**Product:** a 1U rackmount gigabit router with two hot-swap mains supplies

**Who needs it and why**
- Small internet providers and building networks. One dead supply or one maintenance visit must not take their users offline.

**Volume and cost**
- 20,000 a year
- Factory cost up to 170 USD, with both supplies

**Ports, at the front**
- 16 gigabit RJ45 jacks
- Two SFP+ cages for 10 Gbit/s transceivers of up to 1.5 W each
- RJ45 console, USB 3.0 type A (0.9 A), reset, status lamps

**Fit**
- 19-inch rack, one unit (44.45 mm pitch): 482.6 mm over the mounting faces, holes 465.1 x 31.75 mm, 450 mm clear between the rails
- Depth up to 270 mm over everything except cords
- Mass up to 3 kg
- Also used on a bench, with a second 3 kg unit on top

**Power**
- 100 to 240 V, one IEC 60320 C14 inlet on each supply, for separate circuits
- Either supply alone carries the full load
- A lamp on each supply shows that it is working

**Swapping a supply**
- From the rear, with the router running and no tools
- Release effort up to 20 N
- A supply that is upside down must not go home
- A 60 N pull on a latched supply, or a 60 N push on its inlet, does no harm

**Environment**
- Indoors, IP20, IEC 62368-1
- Intake air from -10 to +50 °C
- The cold aisle is in front and the hot aisle behind
- No single failed moving part may stop traffic

The designer's answer:

**What the brief comes down to**

1. **Power budget: 48 W at 12 V.** The processor takes 12 W, two switch chips 8 W, two fans 5.6 W, USB 4.5 W and two transceivers 3 W, 33 W together. Memory, conversion losses and reserve bring the budget to 48 W, or 4 A. Each supply must give that alone.

2. **Air: 2.7 l/s.** For a 15 K rise, 48 / (1.2 x 1005 x 15) = 0.00265 m³/s. At 50 °C air weighs only 1.09 kg/m³, and this becomes 2.9 l/s.

**Fitting supplies, ports and air into one unit**

3. **Supplies beside the main board.** A supply with its contact card is 178 mm long and the main board 161.5 mm deep. One behind the other they need 340 mm, and the limit is 270. Side by side they fit a body 443 x 210 x 44 mm. Supplies at opposite ends of the rear would need two socket boards and would split the air path, so both stand at the left, at 59.5 mm pitch, and plug into one backplane.

4. **Stacked jacks.** Sixteen jacks in one row at 16.4 mm pitch take 262 mm, but the board is 253 mm wide. Two 2 x 4 blocks take 133 mm and leave room for the cages, console and USB.

5. **Two 40 x 20 mm fans at the rear.** The case is 42 mm high inside, so 40 is the largest common frame that fits. One fan would be a single point of failure. With one of the two stopped and its grille shut I estimate 2.8 l/s, still to be tested.

6. **Baffles make the air work.** Air enters only through rows of slots in the front, because vents in the sides would also draw air from inside the rack. With such vents one fan would move about 3.0 l/s. The front's slots open about 2,350 mm²; with the supplies' 0.8 l/s they take 0.6 x (3.8 / 2.35 / 0.6)² = 4 Pa. The turn through the 13.5 x 34 mm behind the jacks takes up to 1.5 x 0.6 x (2.6 / 0.46)² = 29 Pa. A fan that gives 320 Pa at no flow and 7.0 l/s in free air then still moves about 2.8 l/s, against the 2.65 needed at 20 °C, but short of the 2.9 at 50 °C. That holds only if the stopped fan's grille is shut. The way through the fins takes 192 Pa at 2.8 l/s, or 24 Pa at 1 l/s; the open grille, about 520 mm², takes 0.6 x (1 / 0.52 / 0.6)² = 6 Pa at 1 l/s. So, leaving out the stopped rotor's drag, twice as much air comes back through the grille as through the fins. They get about 1.8 l/s, which warms by 48 / (1.2 x 1005 x 0.0018) = 22 K. Each grille needs a shutter, which is not drawn. Two folded walls of 0.8 mm polycarbonate lead it through the switch chips' fins, then the processor's, to the fans. Steel-rule cutting and hot folding avoid the cost of two moulds.

7. **Extruded heat sinks.** The processor's has 15 fins, 24 mm high and 56 mm long: 2 x 15 x 24 x 56 = 40,300 mm². At an assumed 20 W/m²K, 12 W raise it 15 K over the air. Sprung push pins hold the sinks, so the springs set the pressure on the chips.

**A light case that closes without front screws**

8. **1 mm aluminium 5052.** Tray and lid take about 0.24 m² of sheet: 0.64 kg in aluminium, 1.5 kg in 0.8 mm steel. On an estimated total of 2.5 kg, steel gives about 3.4 kg and breaks the limit. At this volume both are made in progressive dies and powder coated outside. Seams and clinch holes stay bare for earthing.

9. **An interlocked front seam.** Five lid tongues go under the tray's lip and four lid flats rest on its ledges. Seven countersunk screws at the rear and sides finish the joint.

10. **Posts for the stacked unit.** Four 34 mm posts end 0.4 mm under the lid. The processor's fins end 4 mm under it, so the posts take the load first.

11. **Loose ears.** They are 1.5 mm steel. Ear, washer and screw head bring the width to 449.1 mm, inside the 450 mm opening. The ear is symmetrical, so one die serves both sides. Four rubber feet serve the bench.

**A supply that goes in one way and stays there**

12. **A bought, sealed converter.** It gives 12 V, 5 A and keeps the isolation barrier inside an approved part. It is 28 mm high; on its board its top is at 34.6 mm, under a cover whose inside is at 37. That sets the module's height of 38 mm; it is 51 mm wide and 166 mm long. It loses 6 W, so each module has a 25 x 10 mm fan. At an estimated 0.4 l/s its air warms by 6 / (1.2 x 1005 x 0.0004) = 12 K.

13. **One guide, used three times.** Separate left, middle and right guides would need three die sets; the cost aim decides for one. Each 0.8 mm galvanised guide carries the end stop, the latch's catch and a key tab. The tab enters a slit in the module's left wall. An inverted module has no slit there and stops 40 mm proud.

14. **A leaf latch instead of a thumbscrew.** A thumbscrew is slow and can be left loose. The leaf is 0.8 x 15 mm spring stainless, free over 56 mm to the middle of its cap: 3EI/L³ = 2.1 N/mm. The bay's earth spring presses the module toward the latch's side, where the barb overlaps its catch by 2 mm, 0.5 mm of it on the flat beyond the catch's bend. It is free after about 3.8 mm at the cap, or 8 N. The preload that holds the cap on the wall adds about 4 N. Under a 60 N pull the barb sees 60 x 4.7 / (5 x 0.8² / 6) = 530 MPa, which hard-rolled 301, yielding at about 965 MPa, stands.

15. **Shell in 1 mm galvanised steel.** A return folded beside the inlet is screwed to the base and takes the plug's push. The handle is 5 mm rod with tapped ends.

16. **Earth apart from the 12 V return.** A tinned phosphor-bronze spring in each bay presses three fingers on the module's side, toward the latch. They are drawn as a centred module holds them. Free, they stand 0.6 mm further out, because a module that lies 0.3 mm to the left would lose fingers made as drawn. It still bends them 0.3 mm: at 3 x 110,000 x 0.044 / 13³ = 6.6 N/mm each, the three press with about 6 N.

17. **A blank plate for an empty bay.** A bay left empty is open over 51.6 x 40 mm, and IP20 has to keep out a 12.5 mm probe. So a 2 mm plate of moulded PC-ABS is packed with each router. Its tongue goes behind the sill, then two arms hook 1.2 mm behind the rear wall; pinched, they let go. Each arm is 3 mm wide and free over 20 mm, so the snap strains it 1.5 x 3 x 1.2 / 20² = 1.4%. No gap is wider than 2 mm. The snap is to be tested.

**Making**

- Progressive dies: tray, lid, guides, ears, supply shells, latch leaves, earth springs. They ask for one thickness a piece, reliefs beside tabs and a free edge for the carrier.
- Steel-rule dies: baffles, insulating films, thermal pads.
- Moulding: clear polycarbonate light pipes, the blank plate, and the latch cap over its leaf.
- Extruding, sawing, drilling, anodising: heat sinks.
- Bending, drilling, tapping, nickel plating: handles. Coiling: the heat sinks' springs.
- Boards: six-layer main board, two-layer backplane and supply boards. On the backplane each supply is to pass a fuse and Schottky diodes, which are not drawn, so a dead one can't load the other.
- Bought: converters, fans, inlets, jacks, cages, connectors, posts, standoffs, screws, rivets.

**Assembly**

1. Clinch nuts and standoffs into the tray; screw in the backplane.
2. Rivet in guides and earth springs; lay the film.
3. Fit light pipes, pads, sinks, springs and pins to the main board. Lower it, slide its ports through the front, and fasten it with screws and posts.
4. Add baffles, then fans and leads.
5. Slide the lid's tongues under the lip and drive seven screws.
6. Build each supply: film, latch, earth lug, board and fan in the base; handle, inlet and lamp in the cover. Set the cover 36 mm back, connect its leads, slide it home and screw it.
7. Push both supplies in. Pack ears, feet and blank plate loose.

**Check against the brief**

- Rack fit: met in the drawn sizes; 44 mm high for a 44.45 mm pitch, 482.6 mm over the ears, holes 465.1 x 31.75 mm, 449.1 mm of 450 over the ear screws. Paint and folding tolerance must share those 0.9 mm, so the tray's width needs a tolerance that allows it, or the ear screws lower heads.
- Depth: met; 238.5 mm from handle to cage mouth, against 270.
- Mass: 2.5 kg estimated, to be weighed.
- Ports: all fitted. The final pin-outs of the large chips and jack blocks, and the memory bus, are still to be laid out.
- Full load on one supply: met on rating, 5 A against 4 A; the converter's output in hot case air, and changeover, to be tested.
- Swap from the rear without tools: met; swapping with the router running is to be tested.
- Release effort: about 12 N worked out, to be tested.
- Upside-down supply: met; the tab stops it 40 mm proud, its card 31.5 mm short of the socket.
- 60 N pull and push: latch stress worked out; the barb has only 0.5 mm of flat to bear on, so its hold and the whole path are to be tested.
- Mains range, inlet and lamp on each supply: met; the converter takes 100 to 240 V.
- Intake at -10 and +50 °C: to be tested.
- One fan stopped: the air is missed, about 1.8 l/s against 2.65, until each grille has a shutter. With intake at 50 °C, 2.8 l/s then warm by about 16 K instead of the 15 aimed at; the brief sets no limit to this rise, so running on one fan is then to be tested at that heat. Once the backplane has its fuses and diodes, a stopped supply fan can cost only its own supply, and the other carries the load.
- Cold front, hot rear: met with both fans running; all air enters at the front and leaves at the rear. With one stopped, hot air comes back through its grille until that has a shutter; the 2.8 l/s on one fan is then to be tested.
- IP20: met with both supplies in, or with one and the blank plate; the largest opening, an SFP cage's, is 8.95 mm high, too low for the 12.5 mm probe. An empty bay has no flap and is open during a swap, a choice made for cost. Behind it lie only 12 V parts, but during the swap, as when left empty without its plate, it misses IP20. Each bay needs a flap, unless the buyer, who is still to be asked, allows the open minute.
- IEC 62368-1 and the 3 kg unit on top: to be tested.
- Cost: not costed; parts, tools and labour have to be priced against the 170 USD. The shared guide and ear and the cut baffles serve it; what is still to be added at the rear will raise it.
- Known weaknesses: changing a case fan means taking the lid off. In a rack that takes the users offline, so the brief's maintenance visit is missed. Each fan must move to the outside of its rear grille, with a plug and a wire guard of its own; its 20 mm stay within the handles' 27. With one fan out or stopped, the other would draw hot air back through the open grille instead of through the fins. A shutter for each grille, which closes when its fan stops or is taken off, the plug's way through the wall and the lid's flange round the frames have to be worked out, and the air with one fan out is to be tested. The lower left corner of each module's nose is open beside the key's slit, so some of its fan's air can leak back; the 0.4 l/s is to be tested.

**Open points**

The model that follows still lacks these four, and each holds up its release:
- fans outside the rear wall
- a shutter for each fan's grille
- a flap for each bay, or the buyer's leave to do without
- the backplane's fuses and Schottky diodes

design.py (build123d, millimetres) builds the pieces and their assembly, and ends with product, the parts list, where each made piece names the folder of its shop programs. Its other words: bodies: what moves as one, the first standing still; joins: how the copies of a body hold; joints: a tree, each at 0 in the pose drawn; after: joints that move first; holds_by: the pair that keeps a setting, or hand, or load; stops: copies that meet at the end of a range; springs: their two ends; cables: drawn only; order: each copy with the way it comes from, and how far; show: about six seconds of the product at work; comes_out: pulls right out; beside: lies by the product; bends: pressed aside as the other moves; limbs: a latch, tab or flap that bends as part of its piece; yearly: how many are made in a year; spec: the ratings, loads, sizes and flows of such a product; tools: tool points with their payload. Part 1 of 2:

FILE: design.py
"""1U rackmount gigabit router with two hot-swap supplies. The rear faces -y, the ports face +y."""
from math import radians, sin, sqrt, tan

from build123d import *


# Case
WIDTH, DEPTH, HEIGHT = 443, 210, 44
T, R = 1.0, 1.0  # sheet of tray and lid, inside bend radius
BEND = T + R
LID_PLAY = 0.25
LEFT, RIGHT, REAR = T + LID_PLAY, WIDTH - T - LID_PLAY, T  # outer faces of the tray
WALL_TOP = HEIGHT - BEND
SEAM = 0.2  # gap where two walls meet
CORNER_STEP = 19.7  # the rear wall covers the corner below this height, the side wall above it
LIP_Y = 193  # the front wall's lip and returns reach back to here
FLANGE_Z, FLANGE_STEP_Y, FLANGE_STEP_Z = 34, 162, 39  # the lid's flanges step up over the ears
TONGUE, JOGGLE = 7, 30  # the lid's tongues reach under the lip, and the lip's ledges under the lid: length, angle
JOGGLE_RUN, RELIEF = T / tan(radians(JOGGLE)), 1.2
LEDGE_W, LEDGE_X = 24, [WIDTH / 2 + 88 * (i - 1.5) for i in range(4)]
LID_SCREW_X, LID_SCREW_Y, LID_SCREW_Z = (5.8, 130.8, 231, 338.6, 437.2), 92, 38.5
M3, M3_CLEAR, M3_HEAD, M3_SUNK_HOLE, CLINCH_HOLE, COLLAR_H = 3, 3.4, 5, 3.6, 4.2, 1.0
EAR_HOLE_Y, EAR_HOLE_Z = (172, 200), (9.3, 34.7)
EAR_T, EAR_H, EAR_LEG, EAR_LEG_H = 1.5, 43.6, 44, 33.6
RACK_WIDTH, RACK_HOLES_X, RACK_HOLES_Z = 482.6, 465.1, 31.75  # EIA-310, 1U

# Vents and fans
FAN_X, FAN_Z = (294.6, 382.2), 21.7
FAN, FAN_DEPTH, FAN_HOLES = 40, 20, 32
FAN_SCREW, FAN_SCREW_HEAD, FAN_SUNK_HOLE, FAN_PILOT = 4, 6, 4.6, 3.5
CELL, CELL_PITCH, GRILLE_D, GRILLE_HUB = 4.8, 6.05, 36.6, 18.4
NOTCH_W, NOTCH_Z = 39.4, 40.5  # the lid's flange steps round each grille
SLOT_W, SLOT_PITCH, SLOT_RUN, SLOT_Z, SLOT_ROW = 1.6, 4, 5, 31.7, 8
SLOT_BANDS = ((-0.5, 6, 230, (0,)), (376.5, 380, 438, (0,)),  # a trough of the zigzag, the band's two ends, and its rows, counted from the top
              (-0.5, 6, 181, (1, 2, 3)), (428.5, 428, 438, (1, 2, 3)))

# Supply bays
BAY_W, BAY_PITCH, SILL = 51.6, 59.5, 3.3
GUIDE_X = [13.2 + BAY_PITCH * i for i in range(3)]
BAY_X = GUIDE_X[:2]
RIB_X = [x + BAY_W / 2 + side * 13.7 for x in BAY_X for side in (-1, 1)]
RIB_Y, RIB_L, LID_RIB_H, PAD_R = 85, 138, 0.9, 0.8
SEAT_W, SEAT_H, NOSE_FLOAT = 38, 2.5, 0.6  # a supply lies on the rear seat; its nose floats over the front one, and the socket centres it
SEATS = ((29, 30, SEAT_H), (112, 84, SEAT_H - NOSE_FLOAT))  # middle, length, height
GUIDE_T, GUIDE_R, STOP_W, STOP_H = 0.8, 0.7, 5, 28
GUIDE_W, GUIDE_H = BAY_PITCH - BAY_W, 40
GUIDE_Y, GUIDE_TOP_Y, GUIDE_REAR_H = 7, 16, 35.5  # where its foot and top begin
CATCH_LIP = 2.8  # ends beside the upper rivet, whose mandrel passes it before it is set
BAY_KEY_Y, BAY_KEY_Z, BAY_KEY_OUT, KEY_SLOT = (126, 138), 11, 3.5, 3.5  # a tab of the guide in a slot of the supply, from the supply's corner
CONTACT_T, CONTACT_R, CONTACT_Z, CONTACT_FINGERS = 0.4, 0.8, (8.5, 35.5), 3  # the bay's earth spring
CONTACT_PATH = ((-1.6, 3), (-7.3, 3), (-7.3, 8), (-8, 19), (-6.8, 22.5))
RIVET, RIVET_HOLE, RIVET_HEAD, RIVET_X, RIVET_Z = 2.4, 2.5, 4.6, -4.4, (14, 30)
FLOOR_RIVET_Y = (60, 152)

# Blank plate for an empty bay
BLANK_T, BLANK_TOP, BLANK_EAR, BLANK_EAR_Z = 2, 43.6, 2, (5, 17)
BLANK_ARM, BLANK_SLIT, BLANK_ROOT_Z, BLANK_HOOK_Z, BLANK_GRIP = (0.3, 3.3), 1.8, 19.5, (37, 42.5), 6
BLANK_HOOK = ((0.3, 0), (3.3, 0), (3.3, 4.2), (1.3, 4.2), (-1.2, 1.7), (-1.2, 1.2), (0.3, 1.2))  # from the bay's edge and the rear wall's outer face

# Supply module, from the lower left corner of its face
PSU_W, PSU_H = 51, 38
PSU_L = 166
PSU_PLAY = (BAY_W - PSU_W) / 2
PSU_Z = T + SEAT_H
SHELL_T, SHELL_R, COVER_PLAY = 1.0, 0.8, 0.15
COVER_SCREW_Y, COVER_SCREW_Z, FOOT_SCREW = (108, 155), 32.5, (9, 7)
RETURN_SCREW_Y, RETURN_Z = 22, (2, 35)
VENT_X, VENT_W, VENT_ROWS = (4.8, 9.8, 14.8, 19.8), 3.3, ((4.1, 10.3), (12.8, 20.3))
TOP_VENT_X, TOP_VENT_W, TOP_VENT_Z = (13.2, 29.2, 36.6, 44), 5.8, (32.5, 34.7)
INLET_AT, INLET_CUTOUT = (36.5, 16.9), (20, 27.5)  # IEC 60320 C14
INLET_PROUD, INLET_RECESS, INLET_BACK, INLET_LUG = 3, 17, 17, 6
LAMP_AT, LAMP_HOLE = (12.8, 26.7), 4.8
HANDLE_D, HANDLE_X, HANDLE_Z, HANDLE_OUT, HANDLE_R, HANDLE_TAP = 5, 19.8, (4.3, 33.4), 25.5, 7, 8
LATCH_Z, LATCH_GAP_X, LATCH_GAP_H = 28.5, 8.2, 12.6
CAP_W, CAP_H, CAP_Y = 3.6, 11.4, (-22, 2)
LEAF_T, LEAF_R, LEAF_W, LEAF_TIP_W, LEAF_Y = 0.8, 3.2, 15, 9, (-20.5, 61)
LEAF_X, LEAF_JOG, LEAF_JOG_Y = SHELL_T + CAP_W / 2, 8, 39  # middle plane, angle and start of its crank
LEAF_PAD_H, LEAF_RIVET_Y, LEAF_RIVET = 0.8, (50, 57), 2.5
BARB_W, BARB_TIP_Y, BARB_OUT, BARB_FLAT, BARB_ANGLE, BARB_PLAY = 5, 7, 2, 2.2, 30, 0.5
BARB_X = LEAF_T / 2 - BARB_OUT
BARB_ROOT_Y = BARB_TIP_Y + BARB_FLAT + (LEAF_X - BARB_X) / tan(radians(BARB_ANGLE))
LATCH_SWING = 4.3  # until the cap meets the edge of its opening
EARTH_AT, WASHER_T = (19.5, 10), 0.4
PSU_FAN, PSU_FAN_DEPTH, PSU_FAN_HOLES, PSU_FAN_PILOT, PSU_FAN_HUB, PSU_FAN_Z = 25, 10, 20, 2.5, 13, 23
GUARD_WEB, GUARD_LAND, CARD_GAP = 1.6, 4, 1  # webs of the fan's inlet, metal round its screws, room round the card

# Boards: all inside sizes
PCB = 1.6
SUPPLY_STANDOFF, SUPPLY_BOARD_X, SUPPLY_BOARD_Y = 5, (4, 47), (28, 163.5)
SUPPLY_HOLES = [(x, y) for x in (8.5, 42.5) for y in (33, 158)]
CARD_W, CARD_END, FINGER_PITCH, KEY_W = 26, 178, 2.54, 1.8
KEY_X = -FINGER_PITCH / 2
CONVERTER, CONVERTER_AT = (38.1, 91.4, 28), (PSU_W / 2, 98)
MAINS_AT, LAMP_PLUG_AT, PSU_FAN_PLUG_AT = (25.5, 33), (11, 148.5), (40, 148.5)
BACK_STANDOFF, BACK_X, BACK_Y = 4, (12, 152), (170, 205)
BACK_HOLES = [(17, 186), (68.7, 186), (120, 186), (147, 175)]
SOCKET_Y, SOCKET_DEPTH, BACK_PLUG_AT = 170.5, 15, (138, 188)
MAIN_STANDOFF, MAIN_X, MAIN_Y = 7, (181, 434), (46, 207.5)
BOARD_SCREWS = [(187, 52), (428, 52), (187, 120), (428, 120), (214, 178), (304, 173), (377, 170), (428, 186)]
LID_POSTS, POST_H = [(231, 162), (304, 131), (338, 52), (376.5, 145)], 34  # they keep a load on the lid off the heat sinks
MAIN_TOP, BACK_TOP = MAIN_STANDOFF + PCB, BACK_STANDOFF + PCB
MAIN_PLUG_AT, FAN_PLUG_AT = (196, 150), ((296, 51), (380, 51))
PLUG_H = 11
FAN_PLUG, POWER_PLUG, MAINS_PLUG, LAMP_PLUG = (4, 2.54), (6, 3.96), (3, 3.96), (2, 2.5)  # ways, pitch
HEADER_HOLE = 1.7  # takes the 1.14 square posts of the 3.96 headers
FILM, FILM_HOLE = 0.25, 7
CPU_AT, CPU, SWITCH_AT, SWITCH_CHIP, CHIP_H = (338, 88), 23, ((267.2, 147), (341.2, 147)), 19, 2.4
PAD_T, SINK_BASE, FIN_PITCH, FIN_ROOT, FIN_TIP = 0.5, 3.5, 5, 1.6, 1.0
CPU_FINS, CPU_SINK_L, CPU_FIN_H, SWITCH_FINS, SWITCH_SINK_L, SWITCH_FIN_H = 15, 56, 24, 9, 40, 24
SINK_EAR, PIN_HOLE, SPRING_H, SPRING_D, SPRING_WIRE = 9, 3.2, 6, 4.8, 0.5
SINK_Z = MAIN_TOP + CHIP_H + PAD_T
CPU_PINS = [(i * ((CPU_FINS - 1) * FIN_PITCH / 2 + 5), j * 20) for i in (-1, 1) for j in (-1, 1)]
SWITCH_PINS = [(i * ((SWITCH_FINS - 1) * FIN_PITCH / 2 + 5), i * 12) for i in (-1, 1)]
PUSH_PINS = [(x + i, y + j) for (x, y), pins in [(CPU_AT, CPU_PINS), *[(at, SWITCH_PINS) for at in SWITCH_AT]] for i, j in pins]

# Baffles: two walls that run from the rear wall to the processor's outer fins, and on to the switch chips' fins
BAFFLE_T, BAFFLE_TOP, FOOT_W, FOOT_L, FOOT_HOLE = 0.8, 42.5, 9, 10, 5.5
WAIST = (CPU_FINS - 1) * FIN_PITCH / 2 + 2.5
LEFT_BAFFLE = [(262, 3), (CPU_AT[0] - WAIST, CPU_AT[1]), (246, 125.5)], [(0, 58, 1), (1, 25, -1)]  # corners; feet: leg, way along it, side
RIGHT_BAFFLE = [(414, 3), (CPU_AT[0] + WAIST, CPU_AT[1]), (391, 113.5), (363, 125.5)], [(0, 58, -1), (2, 19, -1)]

# Front panel
PORT_Y = DEPTH + 0.5
JACK_X, JACK_W, JACK_H, JACK_L, JACK_PITCH = (267.2, 341.2), 66.6, 27.4, 30, 16.4
CONSOLE_X, CONSOLE_W, CONSOLE_H, CONSOLE_L = 220, 15.8, 13, 21
USB_X, USB_W, USB_H, USB_L = 198, 7, 15.5, 20
CAGE_X, CAGE_Y, CAGE_WALL = (389, 411), DEPTH + 1.5, 0.25
CAGE_W, CAGE_H, CAGE_L, CAGE_SOCKET = 14, 8.95, 48.8, 38.4  # SFF-8432 SFP+ cage
CAGE_FLOOR, SFP_SLOT_Z, SFP_SLOT_H = 0.6, 2.75, 1.3  # SFF-8432 floor and SFF-8071 slot's lower face over the board, slot's height
CAGE_Z = CAGE_FLOOR + CAGE_H / 2
CAGE_WINDOW, CAGE_OVERHANG = (15.25, 10.4), 7.6  # SFF-8432 bezel opening, and the mouth's reach past the board's edge
RESET_X, RESET_H, RESET_Y, RESET_D, RESET_RECESS = 207, 4, 205, 3, 2
PORT_PLAY = 0.4
PIPE_D, PIPE_HOLE, PIPE_LEAD_IN = 2.6, 3.3, 0.6
PEG_D, PEG_HOLE, PEG_HEAD, PEG_HEAD_H = 1.5, 1.6, 2.3, 1
STATUS_X, PORT_LAMP_X = 189, [x + side * 5 for x in CAGE_X for side in (-1, 1)]
STATUS_ARMS, STATUS_POSTS = [(15 + 4.5 * i, 3.6 + 4.9 * i) for i in range(4)], (5.5, 10.5)  # (back from the panel, height)
PORT_ARMS, PORT_POSTS = [(76, 14)], (51, 70)

X, Y, Z = Vector(1, 0, 0), Vector(0, 1, 0), Vector(0, 0, 1)
ON_BASE = (Align.CENTER, Align.CENTER, Align.MIN)
HANGING = (Align.CENTER, Align.CENTER, Align.MAX)
CUT = Mode.SUBTRACT


# Features that several pieces share
def about(middle, size):
    return middle - size / 2, middle + size / 2


def block(xs, ys, zs, mode=Mode.ADD):
    """A box between two values on each axis."""
    with Locations((min(xs), min(ys), min(zs))):
        Box(*(abs(b - a) for a, b in (xs, ys, zs)), align=Align.MIN, mode=mode)


def window(us, vs, radius=0.5, mode=Mode.ADD):
    """A rounded rectangle between two values on each axis of the sketch."""
    with Locations((sum(us) / 2, sum(vs) / 2)):
        RectangleRounded(abs(us[1] - us[0]), abs(vs[1] - vs[0]), radius, mode=mode)


def across(y):
    """The x-z plane at this y; it faces the rear."""
    return Plane.XZ.offset(-y)


def folded(plane, points, span, t=T, r=R):
    """Sheet whose middle runs through the points, bent at each corner, between two offsets of the plane."""
    points = [Vector(p) for p in points]
    ways = [(b - a).normalized() for a, b in zip(points, points[1:])]
    with BuildPart() as sheet:
        with BuildSketch(plane.offset(min(span))):
            with BuildLine():
                for side in (t / 2, -t / 2):
                    start = points[0] + Z.cross(ways[0]) * side
                    for corner, a, b in zip(points[1:], ways, ways[1:]):
                        setback = (r + t / 2) * tan(radians(a.get_angle(b)) / 2)
                        arc = corner - a * setback + Z.cross(a) * side, corner + b * setback + Z.cross(b) * side
                        Line(start, arc[0])
                        TangentArc(*arc, tangent=a)
                        start = arc[1]
                    Line(start, points[-1] + Z.cross(ways[-1]) * side)
                for end in (0, -1):
                    Line(*[points[end] + Z.cross(ways[end]) * side for side in (t / 2, -t / 2)])
            make_face()
        extrude(amount=abs(span[1] - span[0]), dir=plane.z_dir)
    return sheet.part


def emboss(plane, length, width, height, t):
    """A pad with walls at 45 degrees, pressed up from the face that the plane lies on."""
    with BuildSketch() as foot:
        RectangleRounded(length + 2 * height, width + 2 * height, PAD_R + height)
    extrude(plane * foot.sketch, height, taper=45)
    extrude(plane.offset(-t) * foot.sketch, height, taper=45, mode=CUT)


def collar(at, way, t):
    """An extruded collar, tapped M3, standing on the sheet's inner face."""
    with Locations(Plane(at, z_dir=way)):
        Cylinder((M3 + t) / 2, COLLAR_H, align=ON_BASE)
        Cylinder(M3 / 2, 2 * max(t, COLLAR_H), mode=CUT)


def countersink(at, way, head, hole, angle=90):
    with Locations(Plane(at, z_dir=way)):
        CounterSinkHole(hole / 2, head / 2, depth=T, counter_sink_angle=angle)


def revolved(profile):
    with BuildPart() as piece:
        with BuildSketch(Plane.XZ):
            Polygon(*profile, align=None)
        revolve(axis=Axis.Z)
    return piece.part


# Places of the fasteners: (point on the outer face, way out)
LID_SCREWS = [*[(Vector(x, 0, LID_SCREW_Z), -Y) for x in LID_SCREW_X],
              (Vector(0, LID_SCREW_Y, LID_SCREW_Z), -X), (Vector(WIDTH, LID_SCREW_Y, LID_SCREW_Z), X)]
LID_COLLARS = [(at - way * (2 * T + abs(way.X) * LID_PLAY), -way) for at, way in LID_SCREWS]
FAN_SCREWS = [(Vector(x + i * lean * FAN_HOLES / 2, REAR, FAN_Z + i * FAN_HOLES / 2), -Y) for x, lean in zip(FAN_X, (1, -1)) for i in (-1, 1)]
GUIDE_RIVETS = [*[(Vector(GUIDE_X[0] + RIVET_X, REAR, z), -Y) for z in RIVET_Z],
                *[(Vector(x + RIVET_X, y, 0), -Z) for x in GUIDE_X for y in FLOOR_RIVET_Y]]
SPRING_RIVETS = [(Vector(x + RIVET_X, REAR, z), -Y) for x in GUIDE_X[1:] for z in RIVET_Z]
EAR_NUTS = [(Vector(x, y, z), way) for x, way in ((LEFT + T, X), (RIGHT - T, -X)) for y in EAR_HOLE_Y for z in EAR_HOLE_Z]
COVER_SCREWS = [*[(Vector(x, y, COVER_SCREW_Z), way) for x, way in ((0, -X), (PSU_W, X)) for y in COVER_SCREW_Y],
                (Vector(PSU_W, RETURN_SCREW_Y, INLET_AT[1]), X), (Vector(FOOT_SCREW), -Z)]
COVER_COLLARS = [(at - way * (2 * SHELL_T + abs(way.X) * COVER_PLAY), -way) for at, way in COVER_SCREWS]
PSU_FAN_SCREWS = [(Vector(PSU_W / 2 + i * PSU_FAN_HOLES / 2, PSU_L, PSU_FAN_Z + i * PSU_FAN_HOLES / 2), Y) for i in (-1, 1)]
LEAF_PAD = Plane((SHELL_T, sum(LEAF_RIVET_Y) / 2, LATCH_Z), x_dir=Y, z_dir=X), 15, 7, LEAF_PAD_H
FLOOR_SEATS = [(Plane((x + BAY_W / 2, y, T), x_dir=Y, z_dir=Z), length, SEAT_W, height) for x in BAY_X for y, length, height in SEATS]
LID_RIBS = [(Plane((x, RIB_Y, HEIGHT - T), x_dir=Y, z_dir=-Z), RIB_L, 2, LID_RIB_H) for x in RIB_X]
TONGUE_EDGES = [BEND + 1, *[edge for x in LEDGE_X for edge in about(x, LEDGE_W + 2 * RELIEF)], WIDTH - BEND - 1]
TONGUES = list(zip(TONGUE_EDGES[::2], TONGUE_EDGES[1::2]))


def foot_planes(corners, feet):
    """For each foot of a baffle, an upright plane through the wall, its x along the foot."""
    for leg, distance, side in feet:
        way = (Vector(corners[leg + 1]) - Vector(corners[leg])).normalized() * side
        yield Plane(Vector(corners[leg]) + way * side * distance, x_dir=Z.cross(way), z_dir=way)


BAFFLE_SCREWS = [tuple(round(v, 1) for v in plane.from_local_coords((FOOT_HOLE, 0)))[:2] for wall in (LEFT_BAFFLE, RIGHT_BAFFLE) for plane in foot_planes(*wall)]
MAIN_HOLES = BOARD_SCREWS + BAFFLE_SCREWS + LID_POSTS


def grille():
    """Two rings of hexagons round a blank hub; the cells at the rim and at the hub are cut short."""
    with BuildSketch() as sixth:
        with Locations((0, 2 * CELL_PITCH), (0, 3 * CELL_PITCH), (sqrt(3) * CELL_PITCH, 0),
                       *[(side * sqrt(3) / 2 * CELL_PITCH, 2.5 * CELL_PITCH) for side in (-1, 1)]):
            RegularPolygon(CELL / 2, 6, major_radius=False)
        with Locations((0, GRILLE_D / 2 + CELL)):
            Rectangle(2 * CELL, 2 * CELL, mode=CUT)
        Rectangle(GRILLE_HUB, 2 * CELL, mode=CUT)
    with BuildSketch() as whole:
        with PolarLocations(0, 6):
            add(sixth.sketch)
    return whole.sketch


def zigzag():
    """The front vents, in rows: three slots that rise, three that fall, and so on."""
    half = 2 * SLOT_PITCH + SLOT_RUN
    with BuildSketch() as band:
        for trough, start, end, rows in SLOT_BANDS:
            for group in range(int((end - trough) / half) + 1):
                feet = [trough + group * half + i * SLOT_PITCH for i in range(3)]
                with Locations([(x + SLOT_RUN / 2, SLOT_Z - row * SLOT_ROW + SLOT_RUN / 2) for row in rows for x in feet if start <= x <= end - SLOT_RUN]):
                    SlotCenterToCenter(SLOT_RUN * sqrt(2), SLOT_W, rotation=-45 if group % 2 else 45)
    return band.sketch

def make_tray():
    inner = LEFT + BEND, RIGHT - BEND
    mid = T / 2
    with BuildPart() as tray:
        # rear wall, floor, front wall and lip; side walls; the front wall's returns
        add(folded(Plane.YZ, [(REAR + mid, WALL_TOP), (REAR + mid, mid), (DEPTH - mid, mid), (DEPTH - mid, HEIGHT - mid), (LIP_Y, HEIGHT - mid)], inner))
        add(folded(Plane.XZ, [(LEFT + mid, WALL_TOP), (LEFT + mid, mid), (RIGHT - mid, mid), (RIGHT - mid, WALL_TOP)], (-REAR - BEND, -LIP_Y + SEAM)))
        add(folded(Plane.XY, [(LEFT + mid, LIP_Y + 1), (LEFT + mid, DEPTH - mid), (RIGHT - mid, DEPTH - mid), (RIGHT - mid, LIP_Y + 1)], (BEND, WALL_TOP)))
        # edges that close the corners
        for x, way in ((LEFT, 1), (RIGHT, -1)):
            block((x, x + way * BEND), (REAR, REAR + T), (BEND, CORNER_STEP - SEAM))
            block((x + way * (T + SEAM), x + way * BEND), (REAR, REAR + T), (BEND, WALL_TOP))
            block((x, x + way * T), (REAR + T + SEAM, REAR + BEND), (BEND, WALL_TOP))
            block((x, x + way * T), (REAR, REAR + BEND), (CORNER_STEP + SEAM, WALL_TOP))
            block((x, x + way * T), (LIP_Y + 1, DEPTH - BEND), (SEAM, HEIGHT - T - 2 * SEAM))
            block((x + way * (T + SEAM), x + way * BEND), (LIP_Y + 2.5, DEPTH - BEND - 1.5), (0, T))
            block((x, x + way * BEND), (LIP_Y, DEPTH - BEND), (HEIGHT - T, HEIGHT))
        # ledges that carry the lid's front edge
        top, low = HEIGHT - mid, LIP_Y + 0.5
        for x in LEDGE_X:
            block(about(x, LEDGE_W + 2 * RELIEF), (LIP_Y, low + JOGGLE_RUN + 1), (HEIGHT - T, HEIGHT), CUT)
            add(folded(Plane.YZ, [(low + JOGGLE_RUN + 2, top), (low + JOGGLE_RUN, top), (low, top - T), (LIP_Y - TONGUE, top - T)], about(x, LEDGE_W)))
        # floor: holes for standoffs, and the supplies' seats
        with BuildSketch():
            with Locations(MAIN_HOLES + BACK_HOLES):
                Circle(CLINCH_HOLE / 2)
        extrude(amount=T, mode=CUT)
        for seat in FLOOR_SEATS:
            emboss(*seat, T)
        for at, way in LID_COLLARS:
            collar(at, way, T)
        for at, way in FAN_SCREWS:
            countersink(at, way, FAN_SCREW_HEAD, FAN_SUNK_HOLE)
        for at, way in GUIDE_RIVETS + SPRING_RIVETS:
            countersink(at, way, RIVET_HEAD, RIVET_HOLE, 120)
        # rear wall: bays and grilles
        block((BAY_X[0] + BAY_W, BAY_X[1]), (REAR, REAR + T), (WALL_TOP, HEIGHT - T))
        with BuildSketch(across(REAR)):
            for x in BAY_X:
                window((x, x + BAY_W), (SILL, HEIGHT + 1))
            with Locations([(x, FAN_Z) for x in FAN_X]):
                add(grille())
        extrude(amount=-T, mode=CUT)
        # front wall: ports, lamps and vents
        with BuildSketch(across(DEPTH)):
            for x, w, h in [*[(x, JACK_W, JACK_H) for x in JACK_X], (CONSOLE_X, CONSOLE_W, CONSOLE_H), (USB_X, USB_W, USB_H)]:
                window(about(x, w + 2 * PORT_PLAY), (MAIN_TOP - PORT_PLAY, MAIN_TOP + h + PORT_PLAY))
            for x in CAGE_X:
                window(*map(about, (x, MAIN_TOP + CAGE_Z), CAGE_WINDOW), 0.3)
            with Locations([(x, MAIN_TOP + h) for xs, arms in (([STATUS_X], STATUS_ARMS), (PORT_LAMP_X, PORT_ARMS)) for x in xs for _, h in arms]):
                Circle(PIPE_HOLE / 2)
            with Locations((RESET_X, MAIN_TOP + RESET_H)):
                Circle(RESET_D / 2 + PORT_PLAY)
            add(zigzag())
        extrude(amount=T, mode=CUT)
        # side walls: holes for the ears' nuts
        with BuildSketch(Plane.YZ):
            with Locations([(y, z) for y in EAR_HOLE_Y for z in EAR_HOLE_Z]):
                Circle(CLINCH_HOLE / 2)
        extrude(amount=WIDTH, mode=CUT)
    return tray.part


def make_lid():
    mid, top = T / 2, HEIGHT - T / 2
    low = LIP_Y - 0.5
    side_end = low - JOGGLE_RUN - 1
    bays = BAY_X[0], BAY_X[1] + BAY_W
    with BuildPart() as lid:
        add(folded(Plane.YZ, [(mid, FLANGE_Z), (mid, top), (side_end, top)], (BEND, WIDTH - BEND)))
        add(folded(Plane.XZ, [(mid, FLANGE_Z), (mid, top), (WIDTH - mid, top), (WIDTH - mid, FLANGE_Z)], (-BEND, -side_end)))
        # tongues under the lip and flats on its ledges take turns, so that the seam is pinched shut
        for span in TONGUES:
            add(folded(Plane.YZ, [(side_end, top), (low - JOGGLE_RUN, top), (low, top - T), (LIP_Y + TONGUE, top - T)], span))
        for x in LEDGE_X:
            block(about(x, LEDGE_W), (side_end, LIP_Y - SEAM), (HEIGHT - T, HEIGHT))
        for x in (0, WIDTH - T):
            block((x, x + T), (T + SEAM, LIP_Y - SEAM), (FLANGE_Z, WALL_TOP))
        block((0, WIDTH), (0, T), (FLANGE_Z, WALL_TOP))
        # the rear flange is cut away over the bays and steps round the grilles
        block(bays, (0, BEND), (FLANGE_Z, HEIGHT), CUT)
        block((bays[0] + 1, bays[1] - 1), (REAR, BEND), (HEIGHT - T, HEIGHT))
        with BuildSketch(across(0)):
            for x in FAN_X:
                window(about(x, NOTCH_W), (FLANGE_Z - 4, NOTCH_Z), 3)
        extrude(amount=-T, mode=CUT)
        fillet([e for e in lid.edges().filter_by(Axis.Y) if abs(e.center().Z - FLANGE_Z) < 0.01 and e.center().Y < T and 1 < e.center().X < WIDTH - 1], 1.5)
        # the side flanges step up over the ears
        with BuildSketch(Plane.YZ):
            Polygon((FLANGE_STEP_Y - 3, FLANGE_Z), (DEPTH, FLANGE_Z), (DEPTH, FLANGE_STEP_Z), (FLANGE_STEP_Y + 2, FLANGE_STEP_Z), align=None)
        extrude(amount=WIDTH, mode=CUT)
        for rib in LID_RIBS:
            emboss(*rib, T)
        for at, way in LID_SCREWS:
            countersink(at, way, M3_HEAD, M3_SUNK_HOLE)
    return lid.part


def make_guide():
    """The left wall of a bay, its face at x = 0; the edges of its top and rear flanges guide the supply to its left"""
    mid, bend = GUIDE_T / 2, GUIDE_T + GUIDE_R
    rear, stop, catch = REAR + T, REAR + PSU_L, REAR + BARB_TIP_Y - BARB_PLAY
    lip_z, key_z, key_y = PSU_Z + LATCH_Z - BARB_W / 2 - 0.5, PSU_Z + BAY_KEY_Z, [REAR + y for y in BAY_KEY_Y]

    def bent(plane, points, span):
        return folded(plane, points, span, GUIDE_T, GUIDE_R)

    with BuildPart() as guide:
        # foot, web and top, whose corner leads the supply in
        add(bent(Plane.XZ, [(-GUIDE_W, T + mid), (-mid, T + mid), (-mid, lip_z - RELIEF)], (-GUIDE_Y, -stop + 4)))
        add(bent(Plane.XZ, [(-mid, key_z), (-mid, GUIDE_H - mid), (-GUIDE_W, GUIDE_H - mid)], (-GUIDE_TOP_Y, -stop + 4)))
        with BuildSketch(Plane.XY.offset(GUIDE_H)):
            Polygon((-GUIDE_W, GUIDE_TOP_Y), (-GUIDE_W + 3, GUIDE_TOP_Y), (-GUIDE_W, GUIDE_TOP_Y + 8), align=None)
        extrude(amount=-GUIDE_T, mode=CUT)
        # rear flange, and the lip that the latch's barb bears on
        add(bent(Plane.XY, [(-GUIDE_W, rear + mid), (-mid, rear + mid), (-mid, catch - bend - 0.5)], (T + bend, GUIDE_REAR_H)))
        block((-GUIDE_T, 0), (rear + bend, GUIDE_Y), (T + bend, lip_z - RELIEF))
        add(bent(Plane.XY, [(-mid, rear + bend), (-mid, catch - mid), (-CATCH_LIP, catch - mid)], (lip_z, GUIDE_REAR_H)))
        # the supply's end stop, and the key that stops one which is upside down
        add(bent(Plane.XY, [(-mid, stop - 4), (-mid, stop + mid), (STOP_W - 1, stop + mid)], (T + bend, STOP_H)))
        with BuildSketch(Plane.YZ):
            window((key_y[0] - RELIEF, key_y[1] + RELIEF), (key_z - bend - 0.5, key_z + BAY_KEY_OUT + RELIEF), 0.4)
        extrude(amount=-GUIDE_T, mode=CUT)
        add(bent(Plane.XZ, [(-mid, key_z - 3), (-mid, key_z), (BAY_KEY_OUT, key_z)], [-y for y in key_y]))
        with Locations([Plane((RIVET_X, rear, z), z_dir=-Y) for z in RIVET_Z], [Plane((RIVET_X, y, T), z_dir=-Z) for y in FLOOR_RIVET_Y]):
            Hole(RIVET_HOLE / 2, GUIDE_T)
    return guide.part


def make_earth_spring():
    """Riveted on a guide's rear flange. Its fingers bond the supply's shell to the case, and press it toward its latch.
    They are drawn as a centred supply holds them; free, they stand 0.6 mm further out"""
    pitch = (CONTACT_Z[1] - CONTACT_Z[0] + RELIEF) / CONTACT_FINGERS
    with BuildPart() as spring:
        add(folded(Plane.XY, CONTACT_PATH, CONTACT_Z, CONTACT_T, CONTACT_R))
        with BuildSketch(Plane.YZ):
            for i in range(1, CONTACT_FINGERS):
                window((CONTACT_PATH[2][1] - 2, CONTACT_PATH[-1][1] + 1), (CONTACT_Z[0] + i * pitch - RELIEF, CONTACT_Z[0] + i * pitch))
        extrude(amount=-2 * GUIDE_W, mode=CUT)
        with Locations([Plane((RIVET_X, CONTACT_PATH[0][1], z), z_dir=-Y) for z in RIVET_Z]):
            Hole(RIVET_HOLE / 2, CONTACT_T)
    return spring.part


def make_blank_plate():
    """Closes an empty bay, whose left edge lies at x = 0 and the rear wall's outer face at y = 0. Pinched at its grips, it lets go"""
    sides = (0, 1), (BAY_W, -1)
    with BuildPart() as blank:
        with BuildSketch(across(0)):
            window((BLANK_ARM[0], BAY_W - BLANK_ARM[0]), (SILL + 0.2, BLANK_TOP))
            window((-BLANK_EAR, BAY_W + BLANK_EAR), BLANK_EAR_Z)
            for edge, way in sides:
                window([edge + way * x for x in (BLANK_ARM[1], BLANK_ARM[1] + BLANK_SLIT)], (BLANK_ROOT_Z, BLANK_TOP + 1), mode=CUT)
        extrude(amount=BLANK_T)
        # a tongue behind the sill, and two sprung arms that hook behind the wall
        block((6, BAY_W - 6), (0, T + 1.8), (SILL + 0.2, SILL + 1.7))
        block((6, BAY_W - 6), (T + 0.3, T + 1.8), (SILL - 1, SILL + 1.7))
        with BuildSketch(Plane.XY.offset(sum(BLANK_HOOK_Z) / 2)):
            for edge, way in sides:
                Polygon(*[(edge + way * x, y) for x, y in BLANK_HOOK][::way], align=None)
        extrude(amount=(BLANK_HOOK_Z[1] - BLANK_HOOK_Z[0]) / 2, both=True)
        for edge, way in sides:
            block([edge + way * x for x in BLANK_ARM], (-BLANK_T - BLANK_GRIP, -BLANK_T), BLANK_HOOK_Z)
    return blank.part


def baffle(corners, feet):
    """A folded wall from the board to the lid. It steps up over the processor sink's ear, and down to the floor behind the board."""
    start, waist, onward = map(Vector, corners[:3])
    low = MAIN_TOP + 2 * BAFFLE_T
    back, on = (start - waist).normalized(), (onward - waist).normalized()

    def wall(points, span):
        return folded(Plane.XY, points, span, BAFFLE_T, BAFFLE_T)

    with BuildPart() as sheet:
        add(wall(corners, (SINK_Z + SINK_BASE + 1, BAFFLE_TOP)))
        add(wall([start, waist + back * SINK_EAR / abs(back.X)], (low, BAFFLE_TOP)))
        add(wall([waist + on * SINK_EAR / abs(on.X), *corners[2:]], (low, BAFFLE_TOP)))
        add(wall([start, start + back * (MAIN_Y[0] - 1 - start.Y) / back.Y], (T + 0.5, low)))
        for plane in foot_planes(corners, feet):
            add(folded(plane, [(0, low + 1), (0, MAIN_TOP + BAFFLE_T / 2), (FOOT_L, MAIN_TOP + BAFFLE_T / 2)], about(0, FOOT_W), BAFFLE_T, BAFFLE_T))
        with Locations([(x, y, MAIN_TOP) for x, y in BAFFLE_SCREWS]):
            Hole(M3_CLEAR / 2, BAFFLE_T)
    return sheet.part


def make_left_baffle():
    return baffle(*LEFT_BAFFLE)


def make_right_baffle():
    return baffle(*RIGHT_BAFFLE)


def make_ear():
    """Packed loose, for the installer to screw on. The case's side lies at x = 0, its front at y = 0"""
    mid, reach = EAR_T / 2, (RACK_WIDTH - (RIGHT - LEFT)) / 2
    with BuildPart() as ear:
        add(folded(Plane.XY, [(mid, -EAR_LEG), (mid, -mid), (reach, -mid)], about(0, EAR_LEG_H), EAR_T, EAR_T))
        with BuildSketch(across(0)):
            window((2 * EAR_T + 1, reach), about(0, EAR_H), 1.5)
        extrude(amount=EAR_T)
        with BuildSketch(across(0)):
            with Locations([(reach - (RACK_WIDTH - RACK_HOLES_X) / 2, z) for z in about(0, RACK_HOLES_Z)]):
                SlotOverall(10, 6.8)
        extrude(amount=EAR_T, mode=CUT)
        with BuildSketch(Plane.YZ):
            with Locations([(y - DEPTH, z - HEIGHT / 2) for y in EAR_HOLE_Y for z in EAR_HOLE_Z]):
                Circle(M3_CLEAR / 2 + 0.1)
        extrude(amount=EAR_T, mode=CUT)
        fillet(ear.edges().filter_by(Axis.X).group_by(Axis.Y)[0], 2)
    return ear.part


def make_supply_base():
    """Floor, sides and end wall of a supply module"""
    mid, bend = SHELL_T / 2, SHELL_T + SHELL_R
    card_z = SUPPLY_STANDOFF + PCB / 2
    with BuildPart() as base:
        add(folded(Plane.XZ, [(mid, PSU_H), (mid, mid), (PSU_W - mid, mid), (PSU_W - mid, PSU_H)], (0, -PSU_L + bend), SHELL_T, SHELL_R))
        add(folded(Plane.YZ, [(0, mid), (PSU_L - mid, mid), (PSU_L - mid, PSU_H - SHELL_T)], about(PSU_W / 2, PSU_W - 2 * (STOP_W + SEAM)), SHELL_T, SHELL_R))
        # both side walls turn in at the nose, which leads it into the bay; the left one meets the end stop, and is slit for the bay's key
        for x, tip, low in ((mid, STOP_W, BAY_KEY_Z + KEY_SLOT / 2 + 1), (PSU_W - mid, PSU_W - STOP_W, bend + 1)):
            add(folded(Plane.XY, [(x, PSU_L - bend - 1), (x, PSU_L - mid), (tip, PSU_L - mid)], (low, PSU_H - SHELL_T - SEAM), SHELL_T, SHELL_R))
        with BuildSketch(Plane.YZ):
            window((BAY_KEY_Y[0] - 2, PSU_L + 2), about(BAY_KEY_Z, KEY_SLOT), 1)
        extrude(amount=SHELL_T, mode=CUT)
        # end wall: a ring of slots over the fan's blades; its seams and the card's slot are close, so that the air goes on past the converter
        with BuildSketch(across(PSU_L)) as openings:
            with Locations((PSU_W / 2, PSU_FAN_Z)):
                Circle(PSU_FAN / 2 - 1)
                Circle(PSU_FAN_HUB / 2, mode=CUT)
                for angle in (45, 135):
                    Rectangle(PSU_FAN, GUARD_WEB, rotation=angle, mode=CUT)
            with Locations([(at.X, at.Z) for at, _ in PSU_FAN_SCREWS]):
                Circle(GUARD_LAND, mode=CUT)
            fillet(openings.vertices(), 0.5)
            window(about(PSU_W / 2, CARD_W + 2 * CARD_GAP), about(card_z, PCB + 2 * CARD_GAP))
        extrude(amount=SHELL_T, mode=CUT)
        # left wall: the latch's pad, rivet holes and the opening for its barb
        emboss(*LEAF_PAD, SHELL_T)
        with BuildSketch(Plane.YZ):
            window((BARB_TIP_Y - 2.5, BARB_ROOT_Y), about(LATCH_Z, BARB_W + 2))
            with Locations([(y, LATCH_Z) for y in LEAF_RIVET_Y]):
                Circle(LEAF_RIVET / 2 + 0.05)
        extrude(amount=SHELL_T + LEAF_PAD_H, mode=CUT)
        with BuildSketch():
            with Locations(SUPPLY_HOLES):
                Circle(CLINCH_HOLE / 2)
            with Locations(EARTH_AT):
                Circle(M3 / 2)
        extrude(amount=SHELL_T, mode=CUT)
        for at, way in COVER_SCREWS + PSU_FAN_SCREWS:
            countersink(at, way, M3_HEAD, M3_SUNK_HOLE)
    return base.part

def make_supply_cover():
    """Top and face of a supply module; it lies between the base's sides."""
    mid, bend = SHELL_T / 2, SHELL_T + SHELL_R
    inside, top = about(PSU_W / 2, PSU_W - 2 * (SHELL_T + COVER_PLAY)), PSU_H - SHELL_T / 2
    flange = COVER_SCREW_Y[0] - 7, COVER_SCREW_Y[1] + 7
    foot = about(FOOT_SCREW[0], 13)
    with BuildPart() as cover:
        add(folded(Plane.YZ, [(mid, SHELL_T + bend), (mid, top), (flange[0] - 1.5, top)], inside, SHELL_T, SHELL_R))
        # side flanges and foot for the screws
        block((inside[0] + bend, inside[1] - bend), (bend, PSU_L), (PSU_H - SHELL_T, PSU_H))
        add(folded(Plane.XZ, [(inside[0] + mid, COVER_SCREW_Z - 4.5), (inside[0] + mid, top), (inside[1] - mid, top), (inside[1] - mid, COVER_SCREW_Z - 4.5)],
                   (-flange[0], -flange[1]), SHELL_T, SHELL_R))
        add(folded(Plane.YZ, [(mid, PSU_H / 2), (mid, SHELL_T + mid), (FOOT_SCREW[1] + 5, SHELL_T + mid)], foot, SHELL_T, SHELL_R))
        with BuildSketch(across(0)):
            window((foot[1] + 1.2, inside[1] - bend), (SHELL_T, 5))
        extrude(amount=-SHELL_T)
        # a screwed return beside the inlet takes the push of the mains plug
        block((inside[1] - bend, inside[1]), (0, SHELL_T), (0, RETURN_Z[1] + 1.2), CUT)
        add(folded(Plane.XY, [(INLET_AT[0], mid), (inside[1] - mid, mid), (inside[1] - mid, RETURN_SCREW_Y + 5)], RETURN_Z, SHELL_T, SHELL_R))
        with BuildSketch(across(0)):
            for x in VENT_X:
                for low, high in VENT_ROWS:
                    window(about(x, VENT_W), (max(low, HANDLE_Z[0] + 3.3) if x == HANDLE_X else low, high), 0.4)
            window(about(HANDLE_X, VENT_W), (22, 28.8), 0.4)
            for x in TOP_VENT_X:
                window(about(x, TOP_VENT_W), TOP_VENT_Z, 0.4)
            window((0, LATCH_GAP_X), about(LATCH_Z, LATCH_GAP_H))
            window(*map(about, INLET_AT, INLET_CUTOUT), 1)
            with Locations(LAMP_AT):
                Circle(LAMP_HOLE / 2)
            with Locations([(HANDLE_X, z) for z in HANDLE_Z]):
                Circle(M3_CLEAR / 2)
        extrude(amount=-SHELL_T, mode=CUT)
        for at, way in COVER_COLLARS:
            collar(at, way, SHELL_T)
    return cover.part


def make_handle():
    with BuildPart() as handle:
        with BuildLine(Plane.YZ):
            FilletPolyline((0, HANDLE_Z[0]), (-HANDLE_OUT, HANDLE_Z[0]), (-HANDLE_OUT, HANDLE_Z[1]), (0, HANDLE_Z[1]), radius=HANDLE_R)
        with BuildSketch(Plane((0, 0, HANDLE_Z[0]), z_dir=-Y)):
            Circle(HANDLE_D / 2)
        sweep()
        with Locations([Plane((0, 0, z), z_dir=Y) for z in HANDLE_Z]):
            Hole(M3 / 2, HANDLE_TAP)
    return handle.part


def make_latch_leaf():
    """A cranked leaf spring; its barb is a tongue bent out through the module's side, and back again so that its end is square"""
    root_x = SHELL_T + LEAF_PAD_H + LEAF_T / 2
    jog_end = LEAF_JOG_Y + (LEAF_X - root_x) / tan(radians(LEAF_JOG))
    barb_l = BARB_FLAT + (LEAF_X - BARB_X) / sin(radians(BARB_ANGLE))
    with BuildPart() as leaf:
        add(folded(Plane.XY, [(LEAF_X, CAP_Y[1] + 0.5), (LEAF_X, LEAF_JOG_Y), (root_x, jog_end), (root_x, LEAF_Y[1])], about(0, LEAF_W), LEAF_T, LEAF_R))
        with BuildSketch(Plane.YZ.offset(LEAF_X)):
            window((LEAF_Y[0], CAP_Y[1] + 3), about(0, LEAF_TIP_W), 1.5)
        extrude(amount=LEAF_T / 2, both=True)
        with BuildSketch(Plane.YZ):
            window((BARB_ROOT_Y - barb_l - RELIEF, BARB_ROOT_Y + 1.5), about(0, BARB_W + 2.2), 0.4)
            with Locations([(y, 0) for y in LEAF_RIVET_Y]):
                Circle(LEAF_RIVET / 2 + 0.05)
            with Locations((-14, 0), (-6, 0)):  # keys for the cap
                Circle(1.5)
        extrude(amount=5, mode=CUT)
        add(folded(Plane.XY, [(BARB_X, BARB_TIP_Y), (BARB_X, BARB_TIP_Y + BARB_FLAT), (LEAF_X, BARB_ROOT_Y), (LEAF_X, BARB_ROOT_Y + 3)], about(0, BARB_W), LEAF_T, LEAF_R))
    return leaf.part


def make_latch_cap():
    with BuildPart() as cap:
        with BuildSketch(Plane.YZ.offset(LEAF_X)):
            window(CAP_Y, about(0, CAP_H), 2)
        extrude(amount=CAP_W / 2, both=True, taper=2)
        chamfer([e for face in cap.faces().filter_by(Axis.X) for e in face.edges()], 0.5)
        with BuildSketch(Plane.YZ.offset(LEAF_X)):  # grip ribs
            with Locations([(CAP_Y[0] + 4 + 4 * i, 0) for i in range(4)]):
                SlotOverall(CAP_H - 3, 1.4, rotation=90)
        extrude(amount=CAP_W / 2 + 0.4, both=True, taper=5)
        add(make_latch_leaf(), mode=CUT)
    return cap.part


def board(outline, holes, pegs=()):
    """A bare board with M3 holes, and holes of (places, diameter)"""
    with BuildPart() as pcb:
        extrude(outline, PCB)
        for places, d in ((holes, M3_CLEAR), *pegs):
            with Locations([(x, y, PCB) for x, y in places]):
                Hole(d / 2)
    return pcb.part


def plate(xs, ys):
    with BuildSketch() as outline:
        window(xs, ys, 2)
    return outline.sketch


def header_places(at, ways, pitch):
    return [(at[0] + (i - (ways - 1) / 2) * pitch, at[1]) for i in range(ways)]


PEGS = [(x, DEPTH - back) for xs, posts in (([STATUS_X], STATUS_POSTS), (PORT_LAMP_X, PORT_POSTS)) for x in xs for back in posts]
CAGE_PEGS = [(x + side * 4.8, CAGE_Y - CAGE_SOCKET - 4.6) for x in CAGE_X for side in (-1, 1)]


def make_main_board():
    with BuildSketch() as outline:
        add(plate(MAIN_X, MAIN_Y))
        window((CAGE_X[0] - 10, CAGE_X[1] + 10), (CAGE_Y - CAGE_OVERHANG, DEPTH), 1, CUT)  # room for the cages' locking tongues
    return board(outline.sketch, MAIN_HOLES, [(PUSH_PINS, PIN_HOLE), (PEGS, PEG_HOLE), (CAGE_PEGS, 1.55),
                                              (header_places(MAIN_PLUG_AT, *POWER_PLUG), HEADER_HOLE)])


def make_backplane():
    return board(plate(BACK_X, BACK_Y), BACK_HOLES, [(header_places(BACK_PLUG_AT, *POWER_PLUG), HEADER_HOLE)])


def make_supply_board():
    with BuildSketch() as outline:
        window(SUPPLY_BOARD_X, SUPPLY_BOARD_Y, 2)
        window(about(PSU_W / 2, CARD_W), (SUPPLY_BOARD_Y[1] - 5, CARD_END), 1)
        fillet([v for v in outline.vertices() if abs(v.Y - SUPPLY_BOARD_Y[1]) < 0.01 and abs(v.X - PSU_W / 2) < CARD_W / 2 + 1], 1)
        with Locations((PSU_W / 2 + KEY_X, CARD_END)):
            SlotOverall(18, KEY_W, rotation=90, mode=CUT)
    return board(outline.sketch, SUPPLY_HOLES, [(header_places(MAINS_AT, *MAINS_PLUG)[::2], HEADER_HOLE)])


def film(xs, ys, holes):
    """Self-adhesive flame-retardant film between a board and the metal floor"""
    with BuildPart() as sheet:
        with BuildSketch():
            window(xs, ys, 2)
            with Locations(holes):
                Circle(FILM_HOLE / 2, mode=CUT)
        extrude(amount=FILM)
    return sheet.part


def make_main_film():
    return film((MAIN_X[0] - 1, MAIN_X[1] + 1), (MAIN_Y[0] - 1, MAIN_Y[1]), MAIN_HOLES)


def make_supply_film():
    return film(about(PSU_W / 2, PSU_W - 4), (SUPPLY_BOARD_Y[0] - 2, SUPPLY_BOARD_Y[1]), SUPPLY_HOLES)


def sink_section(fins, height):
    """Tapered fins on a base with a flat ear at each side"""
    half = (fins - 1) * FIN_PITCH / 2
    points = [(-half - SINK_EAR, SINK_BASE), (-half - SINK_EAR, 0), (half + SINK_EAR, 0), (half + SINK_EAR, SINK_BASE)]
    for x in (half - i * FIN_PITCH for i in range(fins)):
        points += [(x + FIN_ROOT / 2, SINK_BASE), (x + FIN_TIP / 2, SINK_BASE + height), (x - FIN_TIP / 2, SINK_BASE + height), (x - FIN_ROOT / 2, SINK_BASE)]
    with BuildSketch() as section:
        Polygon(*points, align=None)
        fillet(section.vertices(), 0.4)
    return section.sketch


def heat_sink(fins, height, length, pins):
    with BuildPart() as sink:
        with BuildSketch(Plane.XZ):
            add(sink_section(fins, height))
        extrude(amount=length / 2, both=True)
        with Locations([(x, y, SINK_BASE) for x, y in pins]):
            Hole(PIN_HOLE / 2, SINK_BASE)
    return sink.part


def make_processor_sink():
    return heat_sink(CPU_FINS, CPU_FIN_H, CPU_SINK_L, CPU_PINS)


def make_switch_sink():
    return heat_sink(SWITCH_FINS, SWITCH_FIN_H, SWITCH_SINK_L, SWITCH_PINS)


def make_thermal_pad():
    with BuildPart() as pad:
        with BuildSketch():
            RectangleRounded(SWITCH_CHIP, SWITCH_CHIP, 1)
        extrude(amount=PAD_T)
    return pad.part


def make_sink_spring():
    with BuildPart() as spring:  # a coil drawn as its envelope
        Cylinder(SPRING_D / 2, SPRING_H, align=ON_BASE)
        Hole(SPRING_D / 2 - SPRING_WIRE)
    return spring.part


def light_pipe(arms, posts, head=PEG_HEAD):
    """Each arm rises over an LED and runs forward to the panel at y = 0; pegged posts carry the arms"""
    with BuildPart() as pipe:
        for back, height in arms:
            with BuildLine(Plane.YZ):
                FilletPolyline((-back, 1.2), (-back, height), (0, height), radius=min(4, height - 1.5))
            with BuildSketch(Plane((0, -back, 1.2))):
                Circle(PIPE_D / 2)
            sweep()
        chamfer(pipe.edges().group_by(Axis.Y)[-1], PIPE_LEAD_IN)
        with Locations([(0, -back, 0) for back in posts]):
            Cylinder(1.1, arms[0][1], align=ON_BASE)
            Cylinder(0.6, arms[-1][1], align=ON_BASE)  # thin between the arms, so that little light crosses over
            Cylinder(PEG_D / 2, PCB, align=HANGING)
        with Locations([(0, -back, -PCB) for back in posts]):  # heat-staked under the board
            Cylinder(head / 2, PEG_HEAD_H * (PEG_HEAD / head) ** 2, align=HANGING)
    return pipe.part


def make_status_pipe():
    return light_pipe(STATUS_ARMS, STATUS_POSTS)


def make_port_pipe():
    return light_pipe(PORT_ARMS, PORT_POSTS)


# Bought parts. Ports have their mouth at y = 0 and stand on z = 0.
def rj45_socket():
    """The room for an IEC 60603-7 plug, about the middle of its body, latch down."""
    with BuildPart() as room:
        block(about(0, 11.9), (-8.7, 0), about(0, 6.8))
        block(about(0, 6.3), (-11.2, 0), (-4.9, -1))
        block(about(0, 4.06), (-2.4, 0), (-6.3, -4.9))
        block(about(0, 6.3), (-11.2, -2.4), (-6.3, -4.9))
        with Locations((0, -5, 3.4)):  # beds of the eight contacts
            with GridLocations(1.02, 0, 8, 1):
                Box(0.5, 7, 1.4)
    return room.part


def shield(width, length, height, tabs):
    """A port's body, with earthing tabs on its top and sides, drawn as the panel presses them."""
    block(about(0, width), (-length, 0), (0, height))
    for i in range(tabs):
        block(about(width * ((i + 0.5) / tabs - 0.5), 3), (-4, -0.5), (height, height + PORT_PLAY))
    block(about(0, width + 2 * PORT_PLAY), (-4, -0.5), about(height / 2, 3))


def make_jack_block():
    with BuildPart() as jacks:
        shield(JACK_W, JACK_L, JACK_H, 4)
        for turn, z in ((0, 7.2), (180, JACK_H - 7.2)):
            with Locations([Location(((i - 1.5) * JACK_PITCH, 0, z), (0, turn, 0)) for i in range(4)]):
                add(rj45_socket(), mode=CUT)
                with Locations((-5.3, 0, -5.2), (5.3, 0, -5.2)):  # link and activity lamps
                    Box(2.8, 0.8, 1.8, mode=CUT)
    return jacks.part


def make_console_jack():
    with BuildPart() as jack:
        shield(CONSOLE_W, CONSOLE_L, CONSOLE_H, 2)
        with Locations((0, 0, 7.2)):
            add(rj45_socket(), mode=CUT)
    return jack.part


def make_usb_socket():
    with BuildPart() as socket:  # USB 3.0 type A, upright
        shield(USB_W, USB_L, USB_H, 1)
        block(about(0, 5.12), (-9, 0), about(USB_H / 2 + 0.5, 12.5), CUT)
        block((0.1, 1.94), (-9, -0.5), about(USB_H / 2 + 0.5, 11.1))
    return socket.part


def make_sfp_cage():
    outer, (under, roof) = CAGE_W + 2 * CAGE_WALL, about(CAGE_Z, CAGE_H + 2 * CAGE_WALL)
    with BuildPart() as cage:
        block(about(0, outer), (-CAGE_L - CAGE_WALL, -CAGE_OVERHANG), (0, under))  # its walls stand on the board
        block(about(0, CAGE_W), (-CAGE_L, -CAGE_OVERHANG), (0, under), CUT)
        block(about(0, outer), (-CAGE_L - CAGE_WALL, 0), (under, roof))
        for x in (-5.2, 5.2):  # earthing fingers on all four sides, drawn as the panel presses them
            block(about(x, 3), (-4, -1), about(CAGE_Z, CAGE_WINDOW[1]))
        block(about(0, 3), (-4, -1), (roof, CAGE_Z + CAGE_WINDOW[1] / 2))
        for z in about(CAGE_Z, 4):
            block(about(0, CAGE_WINDOW[0]), (-4, -1), about(z, 2.6))
        block(about(0, CAGE_W), (-CAGE_L, 0), about(CAGE_Z, CAGE_H), CUT)
        block(about(0, CAGE_W), (-CAGE_L, -CAGE_SOCKET + 3), (under, CAGE_FLOOR), CUT)
        with BuildSketch():  # the locking tongue and its window
            window(about(0, 3), (-4, -1.2), 0.3)
            for x in (-3, 3):
                window(about(x, 0.6), (-9, 1), 0.2)
        extrude(amount=CAGE_FLOOR, mode=CUT)
        with Locations((0, -CAGE_L / 2, roof)):
            with GridLocations(6, 7, 2, 5):
                Hole(1.25, CAGE_WALL)
    return cage.part


def make_sfp_connector():
    with BuildPart() as connector:  # SFF-8071, 20 contacts
        block(about(0, 11.2), (-9.2, 0), (0, 5.4))
        block(about(0, 9.4), (-6, 0), (SFP_SLOT_Z, SFP_SLOT_Z + SFP_SLOT_H), CUT)
    return connector.part


def make_reset_switch():
    with BuildPart() as switch:
        block(about(0, 7), (-6, 0), (0, 7.4))
        with Locations(Plane((0, 0, RESET_H), z_dir=Y)):
            Hole(RESET_D / 2 + 0.05, 2.3)
    return switch.part


def make_reset_button():
    with BuildPart() as button:
        with Locations(Plane((0, -2, RESET_H), z_dir=Y)):
            Cylinder(RESET_D / 2, DEPTH - RESET_RECESS - RESET_Y + 2, align=ON_BASE)
    return button.part


def make_chip(size):
    with BuildPart() as chip:
        Box(size, size, 1.4, align=ON_BASE)
        Box(size - 2, size - 2, CHIP_H, align=ON_BASE)
    return chip.part
